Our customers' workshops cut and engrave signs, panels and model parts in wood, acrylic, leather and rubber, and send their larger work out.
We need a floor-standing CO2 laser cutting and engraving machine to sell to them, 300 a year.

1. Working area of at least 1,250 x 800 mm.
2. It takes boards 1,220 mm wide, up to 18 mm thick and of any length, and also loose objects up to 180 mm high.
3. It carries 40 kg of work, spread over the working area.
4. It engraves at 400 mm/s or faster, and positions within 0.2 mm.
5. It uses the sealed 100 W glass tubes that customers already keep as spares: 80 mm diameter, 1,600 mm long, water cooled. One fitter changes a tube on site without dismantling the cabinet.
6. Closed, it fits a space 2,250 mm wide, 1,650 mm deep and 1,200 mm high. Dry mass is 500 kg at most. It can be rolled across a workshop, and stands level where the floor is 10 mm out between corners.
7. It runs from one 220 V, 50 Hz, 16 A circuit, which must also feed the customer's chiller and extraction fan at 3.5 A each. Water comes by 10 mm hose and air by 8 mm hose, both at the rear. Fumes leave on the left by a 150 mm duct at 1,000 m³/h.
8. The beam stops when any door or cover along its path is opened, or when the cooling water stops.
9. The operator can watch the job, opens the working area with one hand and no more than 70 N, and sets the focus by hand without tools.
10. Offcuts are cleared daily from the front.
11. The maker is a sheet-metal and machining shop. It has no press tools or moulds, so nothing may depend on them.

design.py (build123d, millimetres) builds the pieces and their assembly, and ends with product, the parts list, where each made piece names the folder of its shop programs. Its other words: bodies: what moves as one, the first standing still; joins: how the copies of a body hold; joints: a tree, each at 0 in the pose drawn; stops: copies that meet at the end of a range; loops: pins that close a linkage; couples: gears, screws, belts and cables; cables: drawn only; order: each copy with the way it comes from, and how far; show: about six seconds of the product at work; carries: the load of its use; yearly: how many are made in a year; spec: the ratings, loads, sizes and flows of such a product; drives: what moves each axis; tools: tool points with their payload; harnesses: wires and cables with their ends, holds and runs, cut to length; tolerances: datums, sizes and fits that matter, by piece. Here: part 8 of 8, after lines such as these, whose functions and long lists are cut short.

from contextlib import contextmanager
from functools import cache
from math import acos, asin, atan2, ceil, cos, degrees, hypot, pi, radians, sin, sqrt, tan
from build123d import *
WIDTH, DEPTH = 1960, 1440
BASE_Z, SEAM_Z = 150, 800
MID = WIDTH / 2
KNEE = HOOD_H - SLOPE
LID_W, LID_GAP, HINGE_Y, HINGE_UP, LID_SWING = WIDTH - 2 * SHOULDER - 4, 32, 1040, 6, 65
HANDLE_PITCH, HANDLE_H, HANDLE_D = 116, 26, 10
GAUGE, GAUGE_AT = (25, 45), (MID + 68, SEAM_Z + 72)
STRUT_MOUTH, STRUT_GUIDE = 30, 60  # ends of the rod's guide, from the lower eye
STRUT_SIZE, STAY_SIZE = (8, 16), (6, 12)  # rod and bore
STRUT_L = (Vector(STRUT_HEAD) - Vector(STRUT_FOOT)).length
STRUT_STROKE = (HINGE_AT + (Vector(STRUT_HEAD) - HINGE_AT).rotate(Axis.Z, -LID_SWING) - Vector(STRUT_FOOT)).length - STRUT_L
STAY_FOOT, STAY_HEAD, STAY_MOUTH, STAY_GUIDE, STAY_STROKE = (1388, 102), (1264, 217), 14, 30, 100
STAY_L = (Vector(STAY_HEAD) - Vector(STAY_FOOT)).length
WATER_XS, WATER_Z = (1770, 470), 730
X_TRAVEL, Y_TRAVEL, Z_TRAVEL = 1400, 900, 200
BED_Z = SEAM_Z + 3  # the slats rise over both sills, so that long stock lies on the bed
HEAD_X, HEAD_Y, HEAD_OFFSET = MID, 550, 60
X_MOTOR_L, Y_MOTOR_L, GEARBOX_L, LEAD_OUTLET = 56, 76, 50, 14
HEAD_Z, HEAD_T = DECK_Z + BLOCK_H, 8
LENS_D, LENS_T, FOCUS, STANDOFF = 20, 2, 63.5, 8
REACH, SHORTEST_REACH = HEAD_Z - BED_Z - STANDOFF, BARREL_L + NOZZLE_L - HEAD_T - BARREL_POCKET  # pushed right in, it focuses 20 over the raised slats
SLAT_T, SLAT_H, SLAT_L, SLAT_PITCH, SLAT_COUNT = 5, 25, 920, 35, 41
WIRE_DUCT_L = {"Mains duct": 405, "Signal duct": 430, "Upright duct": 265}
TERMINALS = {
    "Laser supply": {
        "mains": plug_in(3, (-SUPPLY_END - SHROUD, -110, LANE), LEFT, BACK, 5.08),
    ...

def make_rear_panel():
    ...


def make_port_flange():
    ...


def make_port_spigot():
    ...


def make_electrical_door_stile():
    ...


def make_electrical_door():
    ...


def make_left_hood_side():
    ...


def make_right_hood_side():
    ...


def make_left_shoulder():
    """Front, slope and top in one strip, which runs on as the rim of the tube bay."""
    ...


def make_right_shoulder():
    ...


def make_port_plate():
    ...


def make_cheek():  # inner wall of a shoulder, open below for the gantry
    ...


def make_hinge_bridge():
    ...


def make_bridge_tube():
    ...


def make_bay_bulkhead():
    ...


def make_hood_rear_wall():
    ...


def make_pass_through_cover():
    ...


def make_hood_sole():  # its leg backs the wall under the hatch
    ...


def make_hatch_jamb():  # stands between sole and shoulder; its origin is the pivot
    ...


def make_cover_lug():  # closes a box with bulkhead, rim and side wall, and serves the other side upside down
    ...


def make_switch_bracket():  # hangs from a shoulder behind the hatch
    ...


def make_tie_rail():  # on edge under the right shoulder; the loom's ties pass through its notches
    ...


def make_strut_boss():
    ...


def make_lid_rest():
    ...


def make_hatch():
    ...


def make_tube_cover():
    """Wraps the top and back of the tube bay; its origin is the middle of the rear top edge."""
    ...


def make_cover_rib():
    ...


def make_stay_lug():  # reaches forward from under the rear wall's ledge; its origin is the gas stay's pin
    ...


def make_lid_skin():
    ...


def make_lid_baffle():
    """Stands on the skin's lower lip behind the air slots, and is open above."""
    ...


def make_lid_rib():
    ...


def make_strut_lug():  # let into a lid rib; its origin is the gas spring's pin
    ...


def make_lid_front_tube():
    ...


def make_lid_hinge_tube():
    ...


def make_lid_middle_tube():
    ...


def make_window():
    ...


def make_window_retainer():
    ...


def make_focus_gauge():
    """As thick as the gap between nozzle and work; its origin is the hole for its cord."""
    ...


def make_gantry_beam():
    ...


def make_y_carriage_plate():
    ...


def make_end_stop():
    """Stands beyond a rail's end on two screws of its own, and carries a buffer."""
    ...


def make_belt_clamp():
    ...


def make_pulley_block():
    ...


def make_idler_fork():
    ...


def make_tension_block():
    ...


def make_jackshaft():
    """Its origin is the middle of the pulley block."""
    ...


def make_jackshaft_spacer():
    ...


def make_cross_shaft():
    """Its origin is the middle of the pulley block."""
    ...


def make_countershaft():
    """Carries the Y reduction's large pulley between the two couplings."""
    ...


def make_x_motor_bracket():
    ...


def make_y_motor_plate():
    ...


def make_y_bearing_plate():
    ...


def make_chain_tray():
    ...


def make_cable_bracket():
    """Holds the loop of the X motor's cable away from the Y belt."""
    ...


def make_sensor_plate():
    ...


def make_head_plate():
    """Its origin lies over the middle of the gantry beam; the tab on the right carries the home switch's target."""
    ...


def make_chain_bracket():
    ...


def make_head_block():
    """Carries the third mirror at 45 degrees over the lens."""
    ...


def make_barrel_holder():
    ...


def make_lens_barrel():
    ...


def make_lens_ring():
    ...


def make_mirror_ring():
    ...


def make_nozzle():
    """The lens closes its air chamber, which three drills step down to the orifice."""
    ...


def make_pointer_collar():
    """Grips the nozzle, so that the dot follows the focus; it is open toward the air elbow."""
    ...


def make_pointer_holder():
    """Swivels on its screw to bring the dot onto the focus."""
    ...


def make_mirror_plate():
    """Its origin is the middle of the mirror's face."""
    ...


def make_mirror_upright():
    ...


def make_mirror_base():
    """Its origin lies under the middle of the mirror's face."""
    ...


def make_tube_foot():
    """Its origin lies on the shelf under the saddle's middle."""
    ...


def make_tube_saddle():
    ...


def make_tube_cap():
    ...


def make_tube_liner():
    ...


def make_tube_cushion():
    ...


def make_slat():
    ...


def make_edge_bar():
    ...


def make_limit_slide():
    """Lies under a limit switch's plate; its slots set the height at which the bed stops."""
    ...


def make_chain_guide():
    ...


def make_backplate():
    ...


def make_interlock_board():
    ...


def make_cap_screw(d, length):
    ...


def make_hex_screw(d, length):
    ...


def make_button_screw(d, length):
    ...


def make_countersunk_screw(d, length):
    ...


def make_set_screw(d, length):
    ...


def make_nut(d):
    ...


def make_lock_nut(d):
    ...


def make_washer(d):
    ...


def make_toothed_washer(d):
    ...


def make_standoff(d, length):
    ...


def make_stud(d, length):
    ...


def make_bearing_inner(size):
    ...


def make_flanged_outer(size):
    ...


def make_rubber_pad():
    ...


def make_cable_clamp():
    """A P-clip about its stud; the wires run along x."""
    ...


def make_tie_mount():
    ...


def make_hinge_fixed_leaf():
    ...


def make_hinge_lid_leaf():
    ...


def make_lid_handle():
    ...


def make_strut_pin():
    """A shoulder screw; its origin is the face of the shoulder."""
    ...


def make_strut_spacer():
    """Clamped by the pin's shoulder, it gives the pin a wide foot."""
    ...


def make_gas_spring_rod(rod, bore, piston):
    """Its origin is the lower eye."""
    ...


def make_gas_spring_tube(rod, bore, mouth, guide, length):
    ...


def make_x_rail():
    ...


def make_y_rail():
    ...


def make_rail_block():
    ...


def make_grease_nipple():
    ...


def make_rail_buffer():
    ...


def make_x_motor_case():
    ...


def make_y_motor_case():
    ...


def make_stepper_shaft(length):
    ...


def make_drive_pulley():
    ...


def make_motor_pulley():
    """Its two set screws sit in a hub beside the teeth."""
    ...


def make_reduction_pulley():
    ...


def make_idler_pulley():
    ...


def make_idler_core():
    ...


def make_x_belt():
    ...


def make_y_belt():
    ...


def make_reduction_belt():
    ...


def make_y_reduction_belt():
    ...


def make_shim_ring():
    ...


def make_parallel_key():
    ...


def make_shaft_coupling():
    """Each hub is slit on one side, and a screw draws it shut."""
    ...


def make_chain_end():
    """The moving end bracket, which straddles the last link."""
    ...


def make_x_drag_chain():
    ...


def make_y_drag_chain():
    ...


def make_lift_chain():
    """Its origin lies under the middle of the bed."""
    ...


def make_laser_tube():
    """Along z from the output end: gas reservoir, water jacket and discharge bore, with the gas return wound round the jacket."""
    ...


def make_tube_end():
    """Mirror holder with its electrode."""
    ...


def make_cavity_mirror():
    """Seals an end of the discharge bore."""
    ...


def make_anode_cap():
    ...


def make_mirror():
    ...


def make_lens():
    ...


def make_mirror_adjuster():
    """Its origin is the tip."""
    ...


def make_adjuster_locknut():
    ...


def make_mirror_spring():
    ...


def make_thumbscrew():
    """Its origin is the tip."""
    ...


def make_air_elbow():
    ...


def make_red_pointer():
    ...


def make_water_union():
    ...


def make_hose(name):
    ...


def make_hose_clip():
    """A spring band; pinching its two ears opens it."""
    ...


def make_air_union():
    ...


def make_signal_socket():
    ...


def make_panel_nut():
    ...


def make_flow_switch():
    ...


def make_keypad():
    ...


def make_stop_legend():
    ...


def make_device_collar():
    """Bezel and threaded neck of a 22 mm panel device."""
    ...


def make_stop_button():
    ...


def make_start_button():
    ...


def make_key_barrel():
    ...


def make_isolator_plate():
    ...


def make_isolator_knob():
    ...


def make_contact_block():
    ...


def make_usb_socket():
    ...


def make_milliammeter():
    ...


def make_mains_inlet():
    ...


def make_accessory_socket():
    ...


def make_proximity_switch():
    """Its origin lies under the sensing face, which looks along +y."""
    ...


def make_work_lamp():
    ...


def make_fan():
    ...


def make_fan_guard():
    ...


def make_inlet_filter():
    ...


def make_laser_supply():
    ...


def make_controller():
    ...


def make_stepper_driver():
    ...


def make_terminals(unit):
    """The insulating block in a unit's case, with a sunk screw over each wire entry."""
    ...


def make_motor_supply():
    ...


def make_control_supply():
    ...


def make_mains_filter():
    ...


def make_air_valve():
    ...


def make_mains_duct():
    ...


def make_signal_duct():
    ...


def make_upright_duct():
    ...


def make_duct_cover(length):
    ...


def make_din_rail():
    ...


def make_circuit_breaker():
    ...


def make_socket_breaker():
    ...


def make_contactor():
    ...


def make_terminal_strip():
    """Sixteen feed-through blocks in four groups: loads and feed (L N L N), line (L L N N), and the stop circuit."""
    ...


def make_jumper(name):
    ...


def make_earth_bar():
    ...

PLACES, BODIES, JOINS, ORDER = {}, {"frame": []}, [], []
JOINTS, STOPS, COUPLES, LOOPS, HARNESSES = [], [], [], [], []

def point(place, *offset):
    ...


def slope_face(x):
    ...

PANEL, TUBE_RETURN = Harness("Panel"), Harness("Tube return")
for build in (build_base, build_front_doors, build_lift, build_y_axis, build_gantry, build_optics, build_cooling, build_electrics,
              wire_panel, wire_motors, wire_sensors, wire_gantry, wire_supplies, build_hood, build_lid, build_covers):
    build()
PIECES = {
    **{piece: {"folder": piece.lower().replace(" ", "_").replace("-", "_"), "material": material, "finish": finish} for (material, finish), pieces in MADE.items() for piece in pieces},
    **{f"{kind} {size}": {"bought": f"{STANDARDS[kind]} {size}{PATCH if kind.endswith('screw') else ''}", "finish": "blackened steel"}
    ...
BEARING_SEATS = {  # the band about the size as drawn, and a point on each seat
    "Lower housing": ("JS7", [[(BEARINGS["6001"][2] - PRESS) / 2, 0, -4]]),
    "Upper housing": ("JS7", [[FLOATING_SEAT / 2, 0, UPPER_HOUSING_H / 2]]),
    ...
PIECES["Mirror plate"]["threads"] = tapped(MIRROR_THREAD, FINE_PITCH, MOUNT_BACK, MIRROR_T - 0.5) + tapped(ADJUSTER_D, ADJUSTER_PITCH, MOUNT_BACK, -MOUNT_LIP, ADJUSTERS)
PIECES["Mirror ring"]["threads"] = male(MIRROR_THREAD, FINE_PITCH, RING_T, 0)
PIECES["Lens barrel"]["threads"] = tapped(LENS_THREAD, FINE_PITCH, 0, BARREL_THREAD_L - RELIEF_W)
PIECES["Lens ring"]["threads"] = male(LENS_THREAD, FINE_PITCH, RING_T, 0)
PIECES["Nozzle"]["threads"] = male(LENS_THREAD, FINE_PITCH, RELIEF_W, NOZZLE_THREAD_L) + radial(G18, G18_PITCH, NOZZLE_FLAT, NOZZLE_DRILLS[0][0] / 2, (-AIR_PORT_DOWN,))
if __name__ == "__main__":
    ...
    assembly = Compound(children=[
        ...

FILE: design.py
        *[place * make_lift_chain() for place in PLACES["Lift chain"]],  # Lift chain
        *[place * make_chain_guide() for place in PLACES["Chain guide"]],  # Chain guide
        *[place * make_proximity_switch() for place in PLACES["Proximity switch"]],  # Proximity switch
        *[place * make_washer(3) for place in PLACES["Washer M3"]],  # Washer M3
        *[place * make_cap_screw(3, 16) for place in PLACES["Cap screw M3x16"]],  # Cap screw M3x16
        *[place * make_edge_bar() for place in PLACES["Edge bar"]],  # Edge bar
        *[place * make_cap_screw(5, 8) for place in PLACES["Cap screw M5x8"]],  # Cap screw M5x8
        *[place * make_slat() for place in PLACES["Slat"]],  # Slat
        *[place * make_y_rail() for place in PLACES["Y rail"]],  # Y rail
        *[place * make_cap_screw(4, 16) for place in PLACES["Cap screw M4x16"]],  # Cap screw M4x16
        *[place * make_rail_block() for place in PLACES["Y rail block"]],  # Y rail block
        *[place * make_grease_nipple() for place in PLACES["Grease nipple"]],  # Grease nipple
        *[place * make_rail_buffer() for place in PLACES["Rail buffer"]],  # Rail buffer
        *[place * make_end_stop() for place in PLACES["End stop"]],  # End stop
        *[place * make_cap_screw(4, 30) for place in PLACES["Cap screw M4x30"]],  # Cap screw M4x30
        *[place * make_y_motor_plate() for place in PLACES["Y motor plate"]],  # Y motor plate
        *[place * make_y_bearing_plate() for place in PLACES["Y bearing plate"]],  # Y bearing plate
        *[place * make_y_motor_case() for place in PLACES["Y motor case"]],  # Y motor case
        *[place * make_stepper_shaft(Y_MOTOR_L) for place in PLACES["Y motor shaft"]],  # Y motor shaft
        *[place * make_shaft_coupling() for place in PLACES["Shaft coupling"]],  # Shaft coupling
        *[place * make_set_screw(4, 5) for place in PLACES["Set screw M4x5"]],  # Set screw M4x5
        *[place * make_set_screw(4, 4) for place in PLACES["Set screw M4x4"]],  # Set screw M4x4
        *[place * make_parallel_key() for place in PLACES["Parallel key"]],  # Parallel key
        *[place * make_pulley_block() for place in PLACES["Pulley block"]],  # Pulley block
        *[place * make_flanged_outer("608") for place in PLACES["Bearing 608 outer ring"]],  # Bearing 608 outer ring
        *[place * make_bearing_inner("608") for place in PLACES["Bearing 608 inner ring"]],  # Bearing 608 inner ring
        *[place * make_drive_pulley() for place in PLACES["Drive pulley"]],  # Drive pulley
        *[place * make_cross_shaft() for place in PLACES["Cross shaft"]],  # Cross shaft
        *[place * make_shim_ring() for place in PLACES["Shim ring"]],  # Shim ring
        *[place * make_countershaft() for place in PLACES["Countershaft"]],  # Countershaft
        *[place * make_cap_screw(5, 40) for place in PLACES["Cap screw M5x40"]],  # Cap screw M5x40
        *[place * make_idler_fork() for place in PLACES["Idler fork"]],  # Idler fork
        *[place * make_idler_core() for place in PLACES["Idler core"]],  # Idler core
        *[place * make_idler_pulley() for place in PLACES["Idler pulley"]],  # Idler pulley
        *[place * make_cap_screw(5, 35) for place in PLACES["Cap screw M5x35"]],  # Cap screw M5x35
        *[place * make_cap_screw(5, 30) for place in PLACES["Cap screw M5x30"]],  # Cap screw M5x30
        *[place * make_washer(5) for place in PLACES["Washer M5"]],  # Washer M5
        *[place * make_tension_block() for place in PLACES["Tension block"]],  # Tension block
        *[place * make_hex_screw(5, 12) for place in PLACES["Hex screw M5x12"]],  # Hex screw M5x12
        *[place * make_hex_screw(5, 50) for place in PLACES["Hex screw M5x50"]],  # Hex screw M5x50
        *[place * make_y_carriage_plate() for place in PLACES["Y carriage plate"]],  # Y carriage plate
        *[place * make_cap_screw(4, 12) for place in PLACES["Cap screw M4x12"]],  # Cap screw M4x12
        *[place * make_y_belt() for place in PLACES["Y belt"]],  # Y belt
        *[place * make_belt_clamp() for place in PLACES["Belt clamp"]],  # Belt clamp
        *[place * make_sensor_plate() for place in PLACES["Sensor plate"]],  # Sensor plate
        *[place * make_limit_slide() for place in PLACES["Limit slide"]],  # Limit slide
        *[place * make_cap_screw(4, 10) for place in PLACES["Cap screw M4x10"]],  # Cap screw M4x10
        *[place * make_washer(6) for place in PLACES["Washer M6"]],  # Washer M6
        *[place * make_gantry_beam() for place in PLACES["Gantry beam"]],  # Gantry beam
        *[place * make_x_rail() for place in PLACES["X rail"]],  # X rail
        *[place * make_rail_block() for place in PLACES["X rail block"]],  # X rail block
        *[place * make_chain_tray() for place in PLACES["Chain tray"]],  # Chain tray
        *[place * make_cable_bracket() for place in PLACES["Cable bracket"]],  # Cable bracket
        *[place * make_jackshaft() for place in PLACES["Jackshaft"]],  # Jackshaft
        *[place * make_jackshaft_spacer() for place in PLACES["Jackshaft spacer"]],  # Jackshaft spacer
        *[place * make_reduction_pulley() for place in PLACES["Reduction pulley"]],  # Reduction pulley
        *[place * make_x_motor_bracket() for place in PLACES["X motor bracket"]],  # X motor bracket
        *[place * make_x_motor_case() for place in PLACES["X motor case"]],  # X motor case
        *[place * make_stepper_shaft(X_MOTOR_L) for place in PLACES["X motor shaft"]],  # X motor shaft
        *[place * make_nut(4) for place in PLACES["Nut M4"]],  # Nut M4
        *[place * make_motor_pulley() for place in PLACES["Motor pulley"]],  # Motor pulley
        *[place * make_reduction_belt() for place in PLACES["Reduction belt"]],  # Reduction belt
        *[place * make_y_reduction_belt() for place in PLACES["Y reduction belt"]],  # Y reduction belt
        *[place * make_x_belt() for place in PLACES["X belt"]],  # X belt
        *[place * make_cap_screw(5, 20) for place in PLACES["Cap screw M5x20"]],  # Cap screw M5x20
        *[place * make_head_plate() for place in PLACES["Head plate"]],  # Head plate
        *[place * make_button_screw(6, 8) for place in PLACES["Button screw M6x8"]],  # Button screw M6x8
        *[place * make_chain_bracket() for place in PLACES["Chain bracket"]],  # Chain bracket
        *[place * make_x_drag_chain() for place in PLACES["X drag chain"]],  # X drag chain
        *[place * make_chain_end() for place in PLACES["X chain end"]],  # X chain end
        *[place * make_y_drag_chain() for place in PLACES["Y drag chain"]],  # Y drag chain
        *[place * make_chain_end() for place in PLACES["Y chain end"]],  # Y chain end
        *[place * make_mirror_base() for place in PLACES["Mirror base"]],  # Mirror base
        *[place * make_mirror_upright() for place in PLACES["Mirror upright"]],  # Mirror upright
        *[place * make_countersunk_screw(4, 12) for place in PLACES["Countersunk screw M4x12"]],  # Countersunk screw M4x12
        *[place * make_mirror_plate() for place in PLACES["Mirror plate"]],  # Mirror plate
        *[place * make_mirror() for place in PLACES["Mirror"]],  # Mirror
        *[place * make_mirror_ring() for place in PLACES["Mirror ring"]],  # Mirror ring
        *[place * make_adjuster_locknut() for place in PLACES["Adjuster locknut"]],  # Adjuster locknut
        *[place * make_mirror_adjuster() for place in PLACES["Mirror adjuster"]],  # Mirror adjuster
        *[place * make_mirror_spring() for place in PLACES["Mirror spring"]],  # Mirror spring
        *[place * make_cap_screw(3, 25) for place in PLACES["Cap screw M3x25"]],  # Cap screw M3x25
        *[place * make_barrel_holder() for place in PLACES["Barrel holder"]],  # Barrel holder
        *[place * make_pointer_collar() for place in PLACES["Pointer collar"]],  # Pointer collar
        *[place * make_pointer_holder() for place in PLACES["Pointer holder"]],  # Pointer holder
        *[place * make_red_pointer() for place in PLACES["Red pointer"]],  # Red pointer
        *[place * make_lens_barrel() for place in PLACES["Lens barrel"]],  # Lens barrel
        *[place * make_lens() for place in PLACES["Lens"]],  # Lens
        *[place * make_lens_ring() for place in PLACES["Lens ring"]],  # Lens ring
        *[place * make_nozzle() for place in PLACES["Nozzle"]],  # Nozzle
        *[place * make_air_elbow() for place in PLACES["Air elbow"]],  # Air elbow
        *[place * make_thumbscrew() for place in PLACES["Thumbscrew"]],  # Thumbscrew
        *[place * make_head_block() for place in PLACES["Head block"]],  # Head block
        *[place * make_cap_screw(4, 20) for place in PLACES["Cap screw M4x20"]],  # Cap screw M4x20
        *[place * make_tube_foot() for place in PLACES["Tube foot"]],  # Tube foot
        *[place * make_tube_saddle() for place in PLACES["Tube saddle"]],  # Tube saddle
        *[place * make_tube_liner() for place in PLACES["Tube liner"]],  # Tube liner
        *[place * make_tube_cushion() for place in PLACES["Tube cushion"]],  # Tube cushion
        *[place * make_laser_tube() for place in PLACES["Laser tube"]],  # Laser tube
        *[place * make_tube_end() for place in PLACES["Tube end"]],  # Tube end
        *[place * make_cavity_mirror() for place in PLACES["Output coupler"]],  # Output coupler
        *[place * make_cavity_mirror() for place in PLACES["Rear reflector"]],  # Rear reflector
        *[place * make_anode_cap() for place in PLACES["Anode cap"]],  # Anode cap
        *[place * make_tube_cap() for place in PLACES["Tube cap"]],  # Tube cap
        *[place * make_washer(4) for place in PLACES["Washer M4"]],  # Washer M4
        *[place * make_flow_switch() for place in PLACES["Flow switch"]],  # Flow switch
        *[place * make_hose("Supply hose") for place in PLACES["Supply hose"]],  # Supply hose
        *[place * make_hose("Return hose") for place in PLACES["Return hose"]],  # Return hose
        *[place * make_hose("Outlet hose") for place in PLACES["Outlet hose"]],  # Outlet hose
        *[place * make_hose_clip() for place in PLACES["Hose clip"]],  # Hose clip
        *[place * make_standoff(5, 12) for place in PLACES["Standoff M5x12"]],  # Standoff M5x12
        *[place * make_backplate() for place in PLACES["Backplate"]],  # Backplate
        *[place * make_standoff(3, 10) for place in PLACES["Standoff M3x10"]],  # Standoff M3x10
        *[place * make_laser_supply() for place in PLACES["Laser supply"]],  # Laser supply
        *[place * make_controller() for place in PLACES["Controller"]],  # Controller
        *[place * make_stepper_driver() for place in PLACES["Stepper driver"]],  # Stepper driver
        *[place * make_motor_supply() for place in PLACES["Motor supply"]],  # Motor supply
        *[place * make_control_supply() for place in PLACES["Control supply"]],  # Control supply
        *[place * make_mains_filter() for place in PLACES["Mains filter"]],  # Mains filter
        *[place * make_terminals("Motor supply") for place in PLACES["Motor supply terminals"]],  # Motor supply terminals
        *[place * make_terminals("Control supply") for place in PLACES["Control supply terminals"]],  # Control supply terminals
        *[place * make_terminals("Mains filter") for place in PLACES["Mains filter terminals"]],  # Mains filter terminals
        *[place * make_air_valve() for place in PLACES["Air valve"]],  # Air valve
        *[place * make_din_rail() for place in PLACES["DIN rail"]],  # DIN rail
        *[place * make_mains_duct() for place in PLACES["Mains duct"]],  # Mains duct
        *[place * make_signal_duct() for place in PLACES["Signal duct"]],  # Signal duct
        *[place * make_upright_duct() for place in PLACES["Upright duct"]],  # Upright duct
        *[place * make_duct_cover(WIRE_DUCT_L["Mains duct"]) for place in PLACES["Mains duct cover"]],  # Mains duct cover
        *[place * make_duct_cover(WIRE_DUCT_L["Signal duct"]) for place in PLACES["Signal duct cover"]],  # Signal duct cover
        *[place * make_duct_cover(WIRE_DUCT_L["Upright duct"]) for place in PLACES["Upright duct cover"]],  # Upright duct cover
        *[place * make_earth_bar() for place in PLACES["Earth bar"]],  # Earth bar
        *[place * make_circuit_breaker() for place in PLACES["Circuit breaker"]],  # Circuit breaker
        *[place * make_socket_breaker() for place in PLACES["Socket breaker"]],  # Socket breaker
        *[place * make_contactor() for place in PLACES["Contactor"]],  # Contactor
        *[place * make_terminal_strip() for place in PLACES["Terminal strip"]],  # Terminal strip
        *[place * make_jumper("Load jumper") for place in PLACES["Load jumper"]],  # Load jumper
        *[place * make_jumper("Line jumper") for place in PLACES["Line jumper"]],  # Line jumper
        *[place * make_interlock_board() for place in PLACES["Interlock board"]],  # Interlock board
        *[place * make_isolator_plate() for place in PLACES["Isolator plate"]],  # Isolator plate
        *[place * make_isolator_knob() for place in PLACES["Isolator knob"]],  # Isolator knob
        *[place * make_contact_block() for place in PLACES["Contact block"]],  # Contact block
        *[place * make_contact_block() for place in PLACES["Isolator body"]],  # Isolator body
        *[place * make_contact_block() for place in PLACES["Stop contact"]],  # Stop contact
        *[place * make_mains_inlet() for place in PLACES["Mains inlet"]],  # Mains inlet
        *[place * make_accessory_socket() for place in PLACES["Accessory socket"]],  # Accessory socket
        *[place * make_signal_socket() for place in PLACES["Signal socket"]],  # Signal socket
        *[place * make_panel_nut() for place in PLACES["Panel nut"]],  # Panel nut
        *[place * make_air_union() for place in PLACES["Air union"]],  # Air union
        *[place * make_water_union() for place in PLACES["Water union"]],  # Water union
        *[place * make_stud(6, 20) for place in PLACES["Earth screw"]],  # Earth screw
        *[place * make_stud(4, 12) for place in PLACES["Earth stud"]],  # Earth stud

        *[place * make_toothed_washer(4) for place in PLACES["Toothed washer M4"]],  # Toothed washer M4
        *[place * make_toothed_washer(5) for place in PLACES["Toothed washer M5"]],  # Toothed washer M5
        *[place * make_toothed_washer(6) for place in PLACES["Toothed washer M6"]],  # Toothed washer M6
        *[place * make_tie_mount() for place in PLACES["Tie mount"]],  # Tie mount
        *[place * make_stud(4, 12) for place in PLACES["Clamp stud"]],  # Clamp stud
        *[place * make_lock_nut(4) for place in PLACES["Lock nut M4"]],  # Lock nut M4
        *[place * make_cable_clamp() for place in PLACES["Cable clamp"]],  # Cable clamp
        *[place * make_nut(6) for place in PLACES["Nut M6"]],  # Nut M6
        *[place * make_bay_bulkhead() for place in PLACES["Bay bulkhead"]],  # Bay bulkhead
        *[place * make_cheek() for place in PLACES["Cheek"]],  # Cheek
        *[place * make_bridge_tube() for place in PLACES["Bridge tube"]],  # Bridge tube
        *[place * make_hinge_bridge() for place in PLACES["Hinge bridge"]],  # Hinge bridge
        *[place * make_left_shoulder() for place in PLACES["Left shoulder"]],  # Left shoulder
        *[place * make_right_shoulder() for place in PLACES["Right shoulder"]],  # Right shoulder
        *[place * make_hood_rear_wall() for place in PLACES["Hood rear wall"]],  # Hood rear wall
        *[place * make_hatch_jamb() for place in PLACES["Hatch jamb"]],  # Hatch jamb
        *[place * make_cover_lug() for place in PLACES["Cover lug"]],  # Cover lug
        *[place * make_switch_bracket() for place in PLACES["Switch bracket"]],  # Switch bracket
        *[place * make_tie_rail() for place in PLACES["Tie rail"]],  # Tie rail
        *[place * make_strut_boss() for place in PLACES["Strut boss"]],  # Strut boss
        *[place * make_lid_rest() for place in PLACES["Lid rest"]],  # Lid rest
        *[place * make_left_hood_side() for place in PLACES["Left hood side"]],  # Left hood side
        *[place * make_right_hood_side() for place in PLACES["Right hood side"]],  # Right hood side
        *[place * make_hood_sole() for place in PLACES["Hood sole"]],  # Hood sole
        *[place * make_stud(3, 10) for place in PLACES["Stud M3x10"]],  # Stud M3x10
        *[place * make_work_lamp() for place in PLACES["Work lamp"]],  # Work lamp
        *[place * make_lock_nut(3) for place in PLACES["Lock nut M3"]],  # Lock nut M3
        *[place * make_keypad() for place in PLACES["Keypad"]],  # Keypad
        *[place * make_milliammeter() for place in PLACES["Milliammeter"]],  # Milliammeter
        *[place * make_stop_legend() for place in PLACES["Stop legend"]],  # Stop legend
        *[place * make_device_collar() for place in PLACES["Stop collar"]],  # Stop collar
        *[place * make_stop_button() for place in PLACES["Stop button"]],  # Stop button
        *[place * make_device_collar() for place in PLACES["Start collar"]],  # Start collar
        *[place * make_start_button() for place in PLACES["Start button"]],  # Start button
        *[place * make_port_plate() for place in PLACES["Port plate"]],  # Port plate
        *[place * make_device_collar() for place in PLACES["Key collar"]],  # Key collar
        *[place * make_key_barrel() for place in PLACES["Key barrel"]],  # Key barrel
        *[place * make_usb_socket() for place in PLACES["USB socket"]],  # USB socket
        *[place * make_rubber_pad() for place in PLACES["Rubber pad"]],  # Rubber pad
        *[place * make_tube_cover() for place in PLACES["Tube cover"]],  # Tube cover
        *[place * make_cover_rib() for place in PLACES["Cover rib"]],  # Cover rib
        *[place * make_stay_lug() for place in PLACES["Stay lug"]],  # Stay lug
        *[place * make_hatch() for place in PLACES["Hatch"]],  # Hatch
        *[place * make_pass_through_cover() for place in PLACES["Pass-through cover"]],  # Pass-through cover
        *[place * make_strut_spacer() for place in PLACES["Strut spacer"]],  # Strut spacer
        *[place * make_gas_spring_rod(*STRUT_SIZE, STRUT_GUIDE + STRUT_STROKE) for place in PLACES["Gas spring rod"]],  # Gas spring rod
        *[place * make_gas_spring_tube(*STRUT_SIZE, STRUT_MOUTH, STRUT_GUIDE, STRUT_L) for place in PLACES["Gas spring tube"]],  # Gas spring tube
        *[place * make_gas_spring_rod(*STAY_SIZE, STAY_GUIDE + STAY_STROKE) for place in PLACES["Cover stay rod"]],  # Cover stay rod
        *[place * make_gas_spring_tube(*STAY_SIZE, STAY_MOUTH, STAY_GUIDE, STAY_L) for place in PLACES["Cover stay tube"]],  # Cover stay tube
        *[place * make_strut_pin() for place in PLACES["Strut pin"]],  # Strut pin
        *[place * make_lid_skin() for place in PLACES["Lid skin"]],  # Lid skin
        *[place * make_lid_baffle() for place in PLACES["Lid baffle"]],  # Lid baffle
        *[place * make_stud(4, 15) for place in PLACES["Window stud"]],  # Window stud
        *[place * make_lid_front_tube() for place in PLACES["Lid front tube"]],  # Lid front tube
        *[place * make_lid_hinge_tube() for place in PLACES["Lid hinge tube"]],  # Lid hinge tube
        *[place * make_lid_middle_tube() for place in PLACES["Lid middle tube"]],  # Lid middle tube
        *[place * make_lid_rib() for place in PLACES["Lid rib"]],  # Lid rib
        *[place * make_strut_lug() for place in PLACES["Strut lug"]],  # Strut lug
        *[place * make_window() for place in PLACES["Window"]],  # Window
        *[place * make_window_retainer() for place in PLACES["Window retainer"]],  # Window retainer
        *[place * make_lid_handle() for place in PLACES["Lid handle"]],  # Lid handle
        *[place * make_lid_handle() for place in PLACES["Cover handle"]],  # Cover handle
        *[place * make_hinge_fixed_leaf() for place in PLACES["Hinge fixed leaf"]],  # Hinge fixed leaf
        *[place * make_hinge_lid_leaf() for place in PLACES["Hinge lid leaf"]],  # Hinge lid leaf
        *[place * make_countersunk_screw(5, 20) for place in PLACES["Countersunk screw M5x20"]],  # Countersunk screw M5x20
        *[place * make_focus_gauge() for place in PLACES["Focus gauge"]],  # Focus gauge
        *[place * make_electrical_door() for place in PLACES["Electrical door"]],  # Electrical door
        *[place * make_electrical_door_stile() for place in PLACES["Electrical door stile"]],  # Electrical door stile
        *[place * make_fan() for place in PLACES["Fan"]],  # Fan
        *[place * make_fan_guard() for place in PLACES["Fan guard"]],  # Fan guard
        *[place * make_button_screw(4, 35) for place in PLACES["Button screw M4x35"]],  # Button screw M4x35
        *[place * make_inlet_filter() for place in PLACES["Inlet filter"]],  # Inlet filter
        *[place * make_rear_panel() for place in PLACES["Rear panel"]],  # Rear panel
        *[place * make_port_flange() for place in PLACES["Port flange"]],  # Port flange
        *[place * make_port_spigot() for place in PLACES["Port spigot"]],  # Port spigot
    ])

product = {
    "name": "CO2 laser cutting and engraving machine",
    "yearly": 300,
    "pieces": PIECES,
    "bodies": BODIES,
    "joins": JOINS,
    "joints": JOINTS,
    "stops": STOPS,
    "loops": LOOPS,
    "couples": COUPLES,
    "drives": [
        # 0.5 N m at 1250 rpm, 3:1, on a pitch radius of 11.46
        {"joint": "x axis", "by": ["X motor case-1", "X motor shaft-1"], "rated": 130, "peak": 280, "speed": 500, "brake": False},
        # 0.5 N m at 1250 rpm, 3:1, on a pitch radius of 11.46; the gantry's inertia is 3.4 times the rotor's
        {"joint": "y axis", "by": ["Y motor case-1", "Y motor shaft-1"], "rated": 130, "peak": 510, "speed": 500, "brake": False},
        # 1.1 N m at 600 rpm, 5:1, four self-locking screws of lead 4 at 30% in all
        {"joint": "z axis", "by": ["Lift motor case-1", "Lift motor shaft-1"], "rated": 2500, "peak": 4500, "speed": 8, "brake": False},
    ],
    "tools": [
        {"on": "Nozzle-1", "at": [HEAD_X, HEAD_Y, HEAD_Z - REACH], "payload_kg": 0},
        {"on": f"Slat-{SLAT_COUNT // 2 + 1}", "at": [MID, HEAD_Y, BED_Z], "payload_kg": 50},
    ],
    # Supplies
    #   220 V 50 Hz, 14 A from a 16 A wall circuit: mains inlet and main switch, 2.5 mm2
    #   7 A of it for the machine: circuit breaker, mains filter, contactor, terminal strip; 1.5 mm2
    #   3.5 A for each accessory socket (chiller, blower): socket breaker, 1.5 mm2; they run on through an emergency stop
    #   36 V 9.7 A from the motor supply, 1.0 mm2; 24 V 4.2 A from the control supply, 0.5 mm2; 28 kV 28 mA from the laser supply
    # Loads and inputs
    #   Laser supply, 1.5 mm2; motor and control supplies and the fan, 1.0 mm2: terminal strip
    #   X, Y and lift motors, 3 A: one stepper driver each, 4 x 0.5 with its screen earthed at the driver; X through the Y drag chain
    #   Laser tube: 40 kV silicone lead to the anode; the return from the cathode through the milliammeter is 40 kV cable too, on ties and through bushings of its own
    #   Two home and two lift limit switches: controller inputs, 3 x 0.14; X through the Y drag chain
    #   Emergency stop: in series with the contactor's coil, 1.0 mm2; it cuts all three supplies
    #   Start button: across the contactor's holding contact, 1.0 mm2; after a stop or a power cut nothing runs until it is pressed
    #   Laser key, six reed switches (lid, hatches, tube cover, front doors), flow switch, chiller socket: interlock board, 2 x 0.14 each; its relay closes P to G on the laser supply
    #   Work lamp and air valve at 24 V, red pointer at 5 V: interlock board, 2 x 0.14 each; the pointer through both drag chains
    #   Keypad and USB sockets: controller, their own cables
    #   Inlet and frame, 2.5 green-yellow; supplies, filter, sockets and electrical door, 1.5: a way each on the earth bar; hood, lid, tube cover, hatches and front doors: a 2.5 strap each; screwed panels: toothed washers
    # Hoses
    #   Water, silicone 12 x 8: right union, anode end, cathode end, flow switch, left union
    #   Air, PU 6 x 4: union, air valve, both drag chains, air elbow
    "cables": [
        # Cord of the focus gauge, tied to the lid's handle
        {"d": 3, "finish": "#e01828 plastic", "through": [
            ["lid", point(slope_face(MID + HANDLE_PITCH / 2), 0, -HANDLE_D / 2, 3), [0.2, -1, -1]],
            ["lid", [GAUGE_AT[0], -3, SEAM_Z + KNEE], [0, -0.4, -1]],
            ["focus gauge", [GAUGE_AT[0], -STANDOFF - 2.5, GAUGE_AT[1] + 8], [0, 0, -1]],
            ["focus gauge", [GAUGE_AT[0], -STANDOFF, GAUGE_AT[1] + 0.8], [0, 1, 0]]]},
    ],
    "harnesses": HARNESSES,
    "order": ORDER,
    "show": [
        {"light": True, "seconds": 0.3},
        {"move": {"lid": LID_SWING, "z axis": -120}, "seconds": 1.5},
        {"move": {"z axis": 0, "x axis": -650, "y axis": -400}, "seconds": 1.5},
        {"move": {"x axis": 650}, "seconds": 1.2},
        {"move": {"y axis": 400}, "seconds": 1},
        {"move": {"x axis": 0, "y axis": 0, "lid": 0}, "seconds": 1.5},
    ],
    "tolerances": {piece: {"features": [{"at": at, "size": band, "ra": 0.8} for at in spots]} for piece, (band, spots) in BEARING_SEATS.items()},
    "carries": [{"on": [f"Slat-{number}" for number in range(1, SLAT_COUNT + 1)], "newtons": 500}],
    "spec": {
        "size": [2010, 1470, 1045],  # over port, switch, unions and hinges
        "grams": 370000,
        "volts": 220,
        "watts": 1300,
        "mates": [
            ["X motor bracket-1", "NEMA 23 mount"], ["Y motor plate-1", "NEMA 23 mount"], ["Lift motor bracket-1", "planetary 60 mount"],
            ["Gantry beam-1", "rail bed 15"], ["Rail bed-1", "rail bed 15"],
            ["Head plate-1", "square block 15 table"], ["Y carriage plate-1", "square block 15 table"],
            ["Lower housing-1", "housing seat 6001"], ["Upper housing-1", "housing seat 6001"],
            ["Nozzle-1", "G1/8 port"], ["Right skin-1", "22 hole"], ["Right hood side-1", "cutout 48"],
        ],
        "work": [
            {"drive": "x axis", "by": "motor", "out": "x axis", "travel": X_TRAVEL, "newtons": 30, "rated": 130},
            {"drive": "y axis", "by": "motor", "out": "y axis", "travel": Y_TRAVEL, "newtons": 50, "rated": 130},
            {"drive": "z axis", "by": "motor", "out": "z axis", "travel": Z_TRAVEL, "newtons": 500, "rated": 2500},
        ],
        "flows": [
            {"of": "water", "bar": 0.5, "bore": 5, "in": [WATER_XS[0], DEPTH + 24, WATER_Z], "out": [WATER_XS[1], DEPTH + 24, WATER_Z]},
            {"of": "air", "bar": 1, "bore": 2.5, "in": point(PLACES["Air elbow"][0], 18, 0, 16), "out": [HEAD_X, HEAD_Y, HEAD_Z - REACH + 1]},
        ],
    },
}
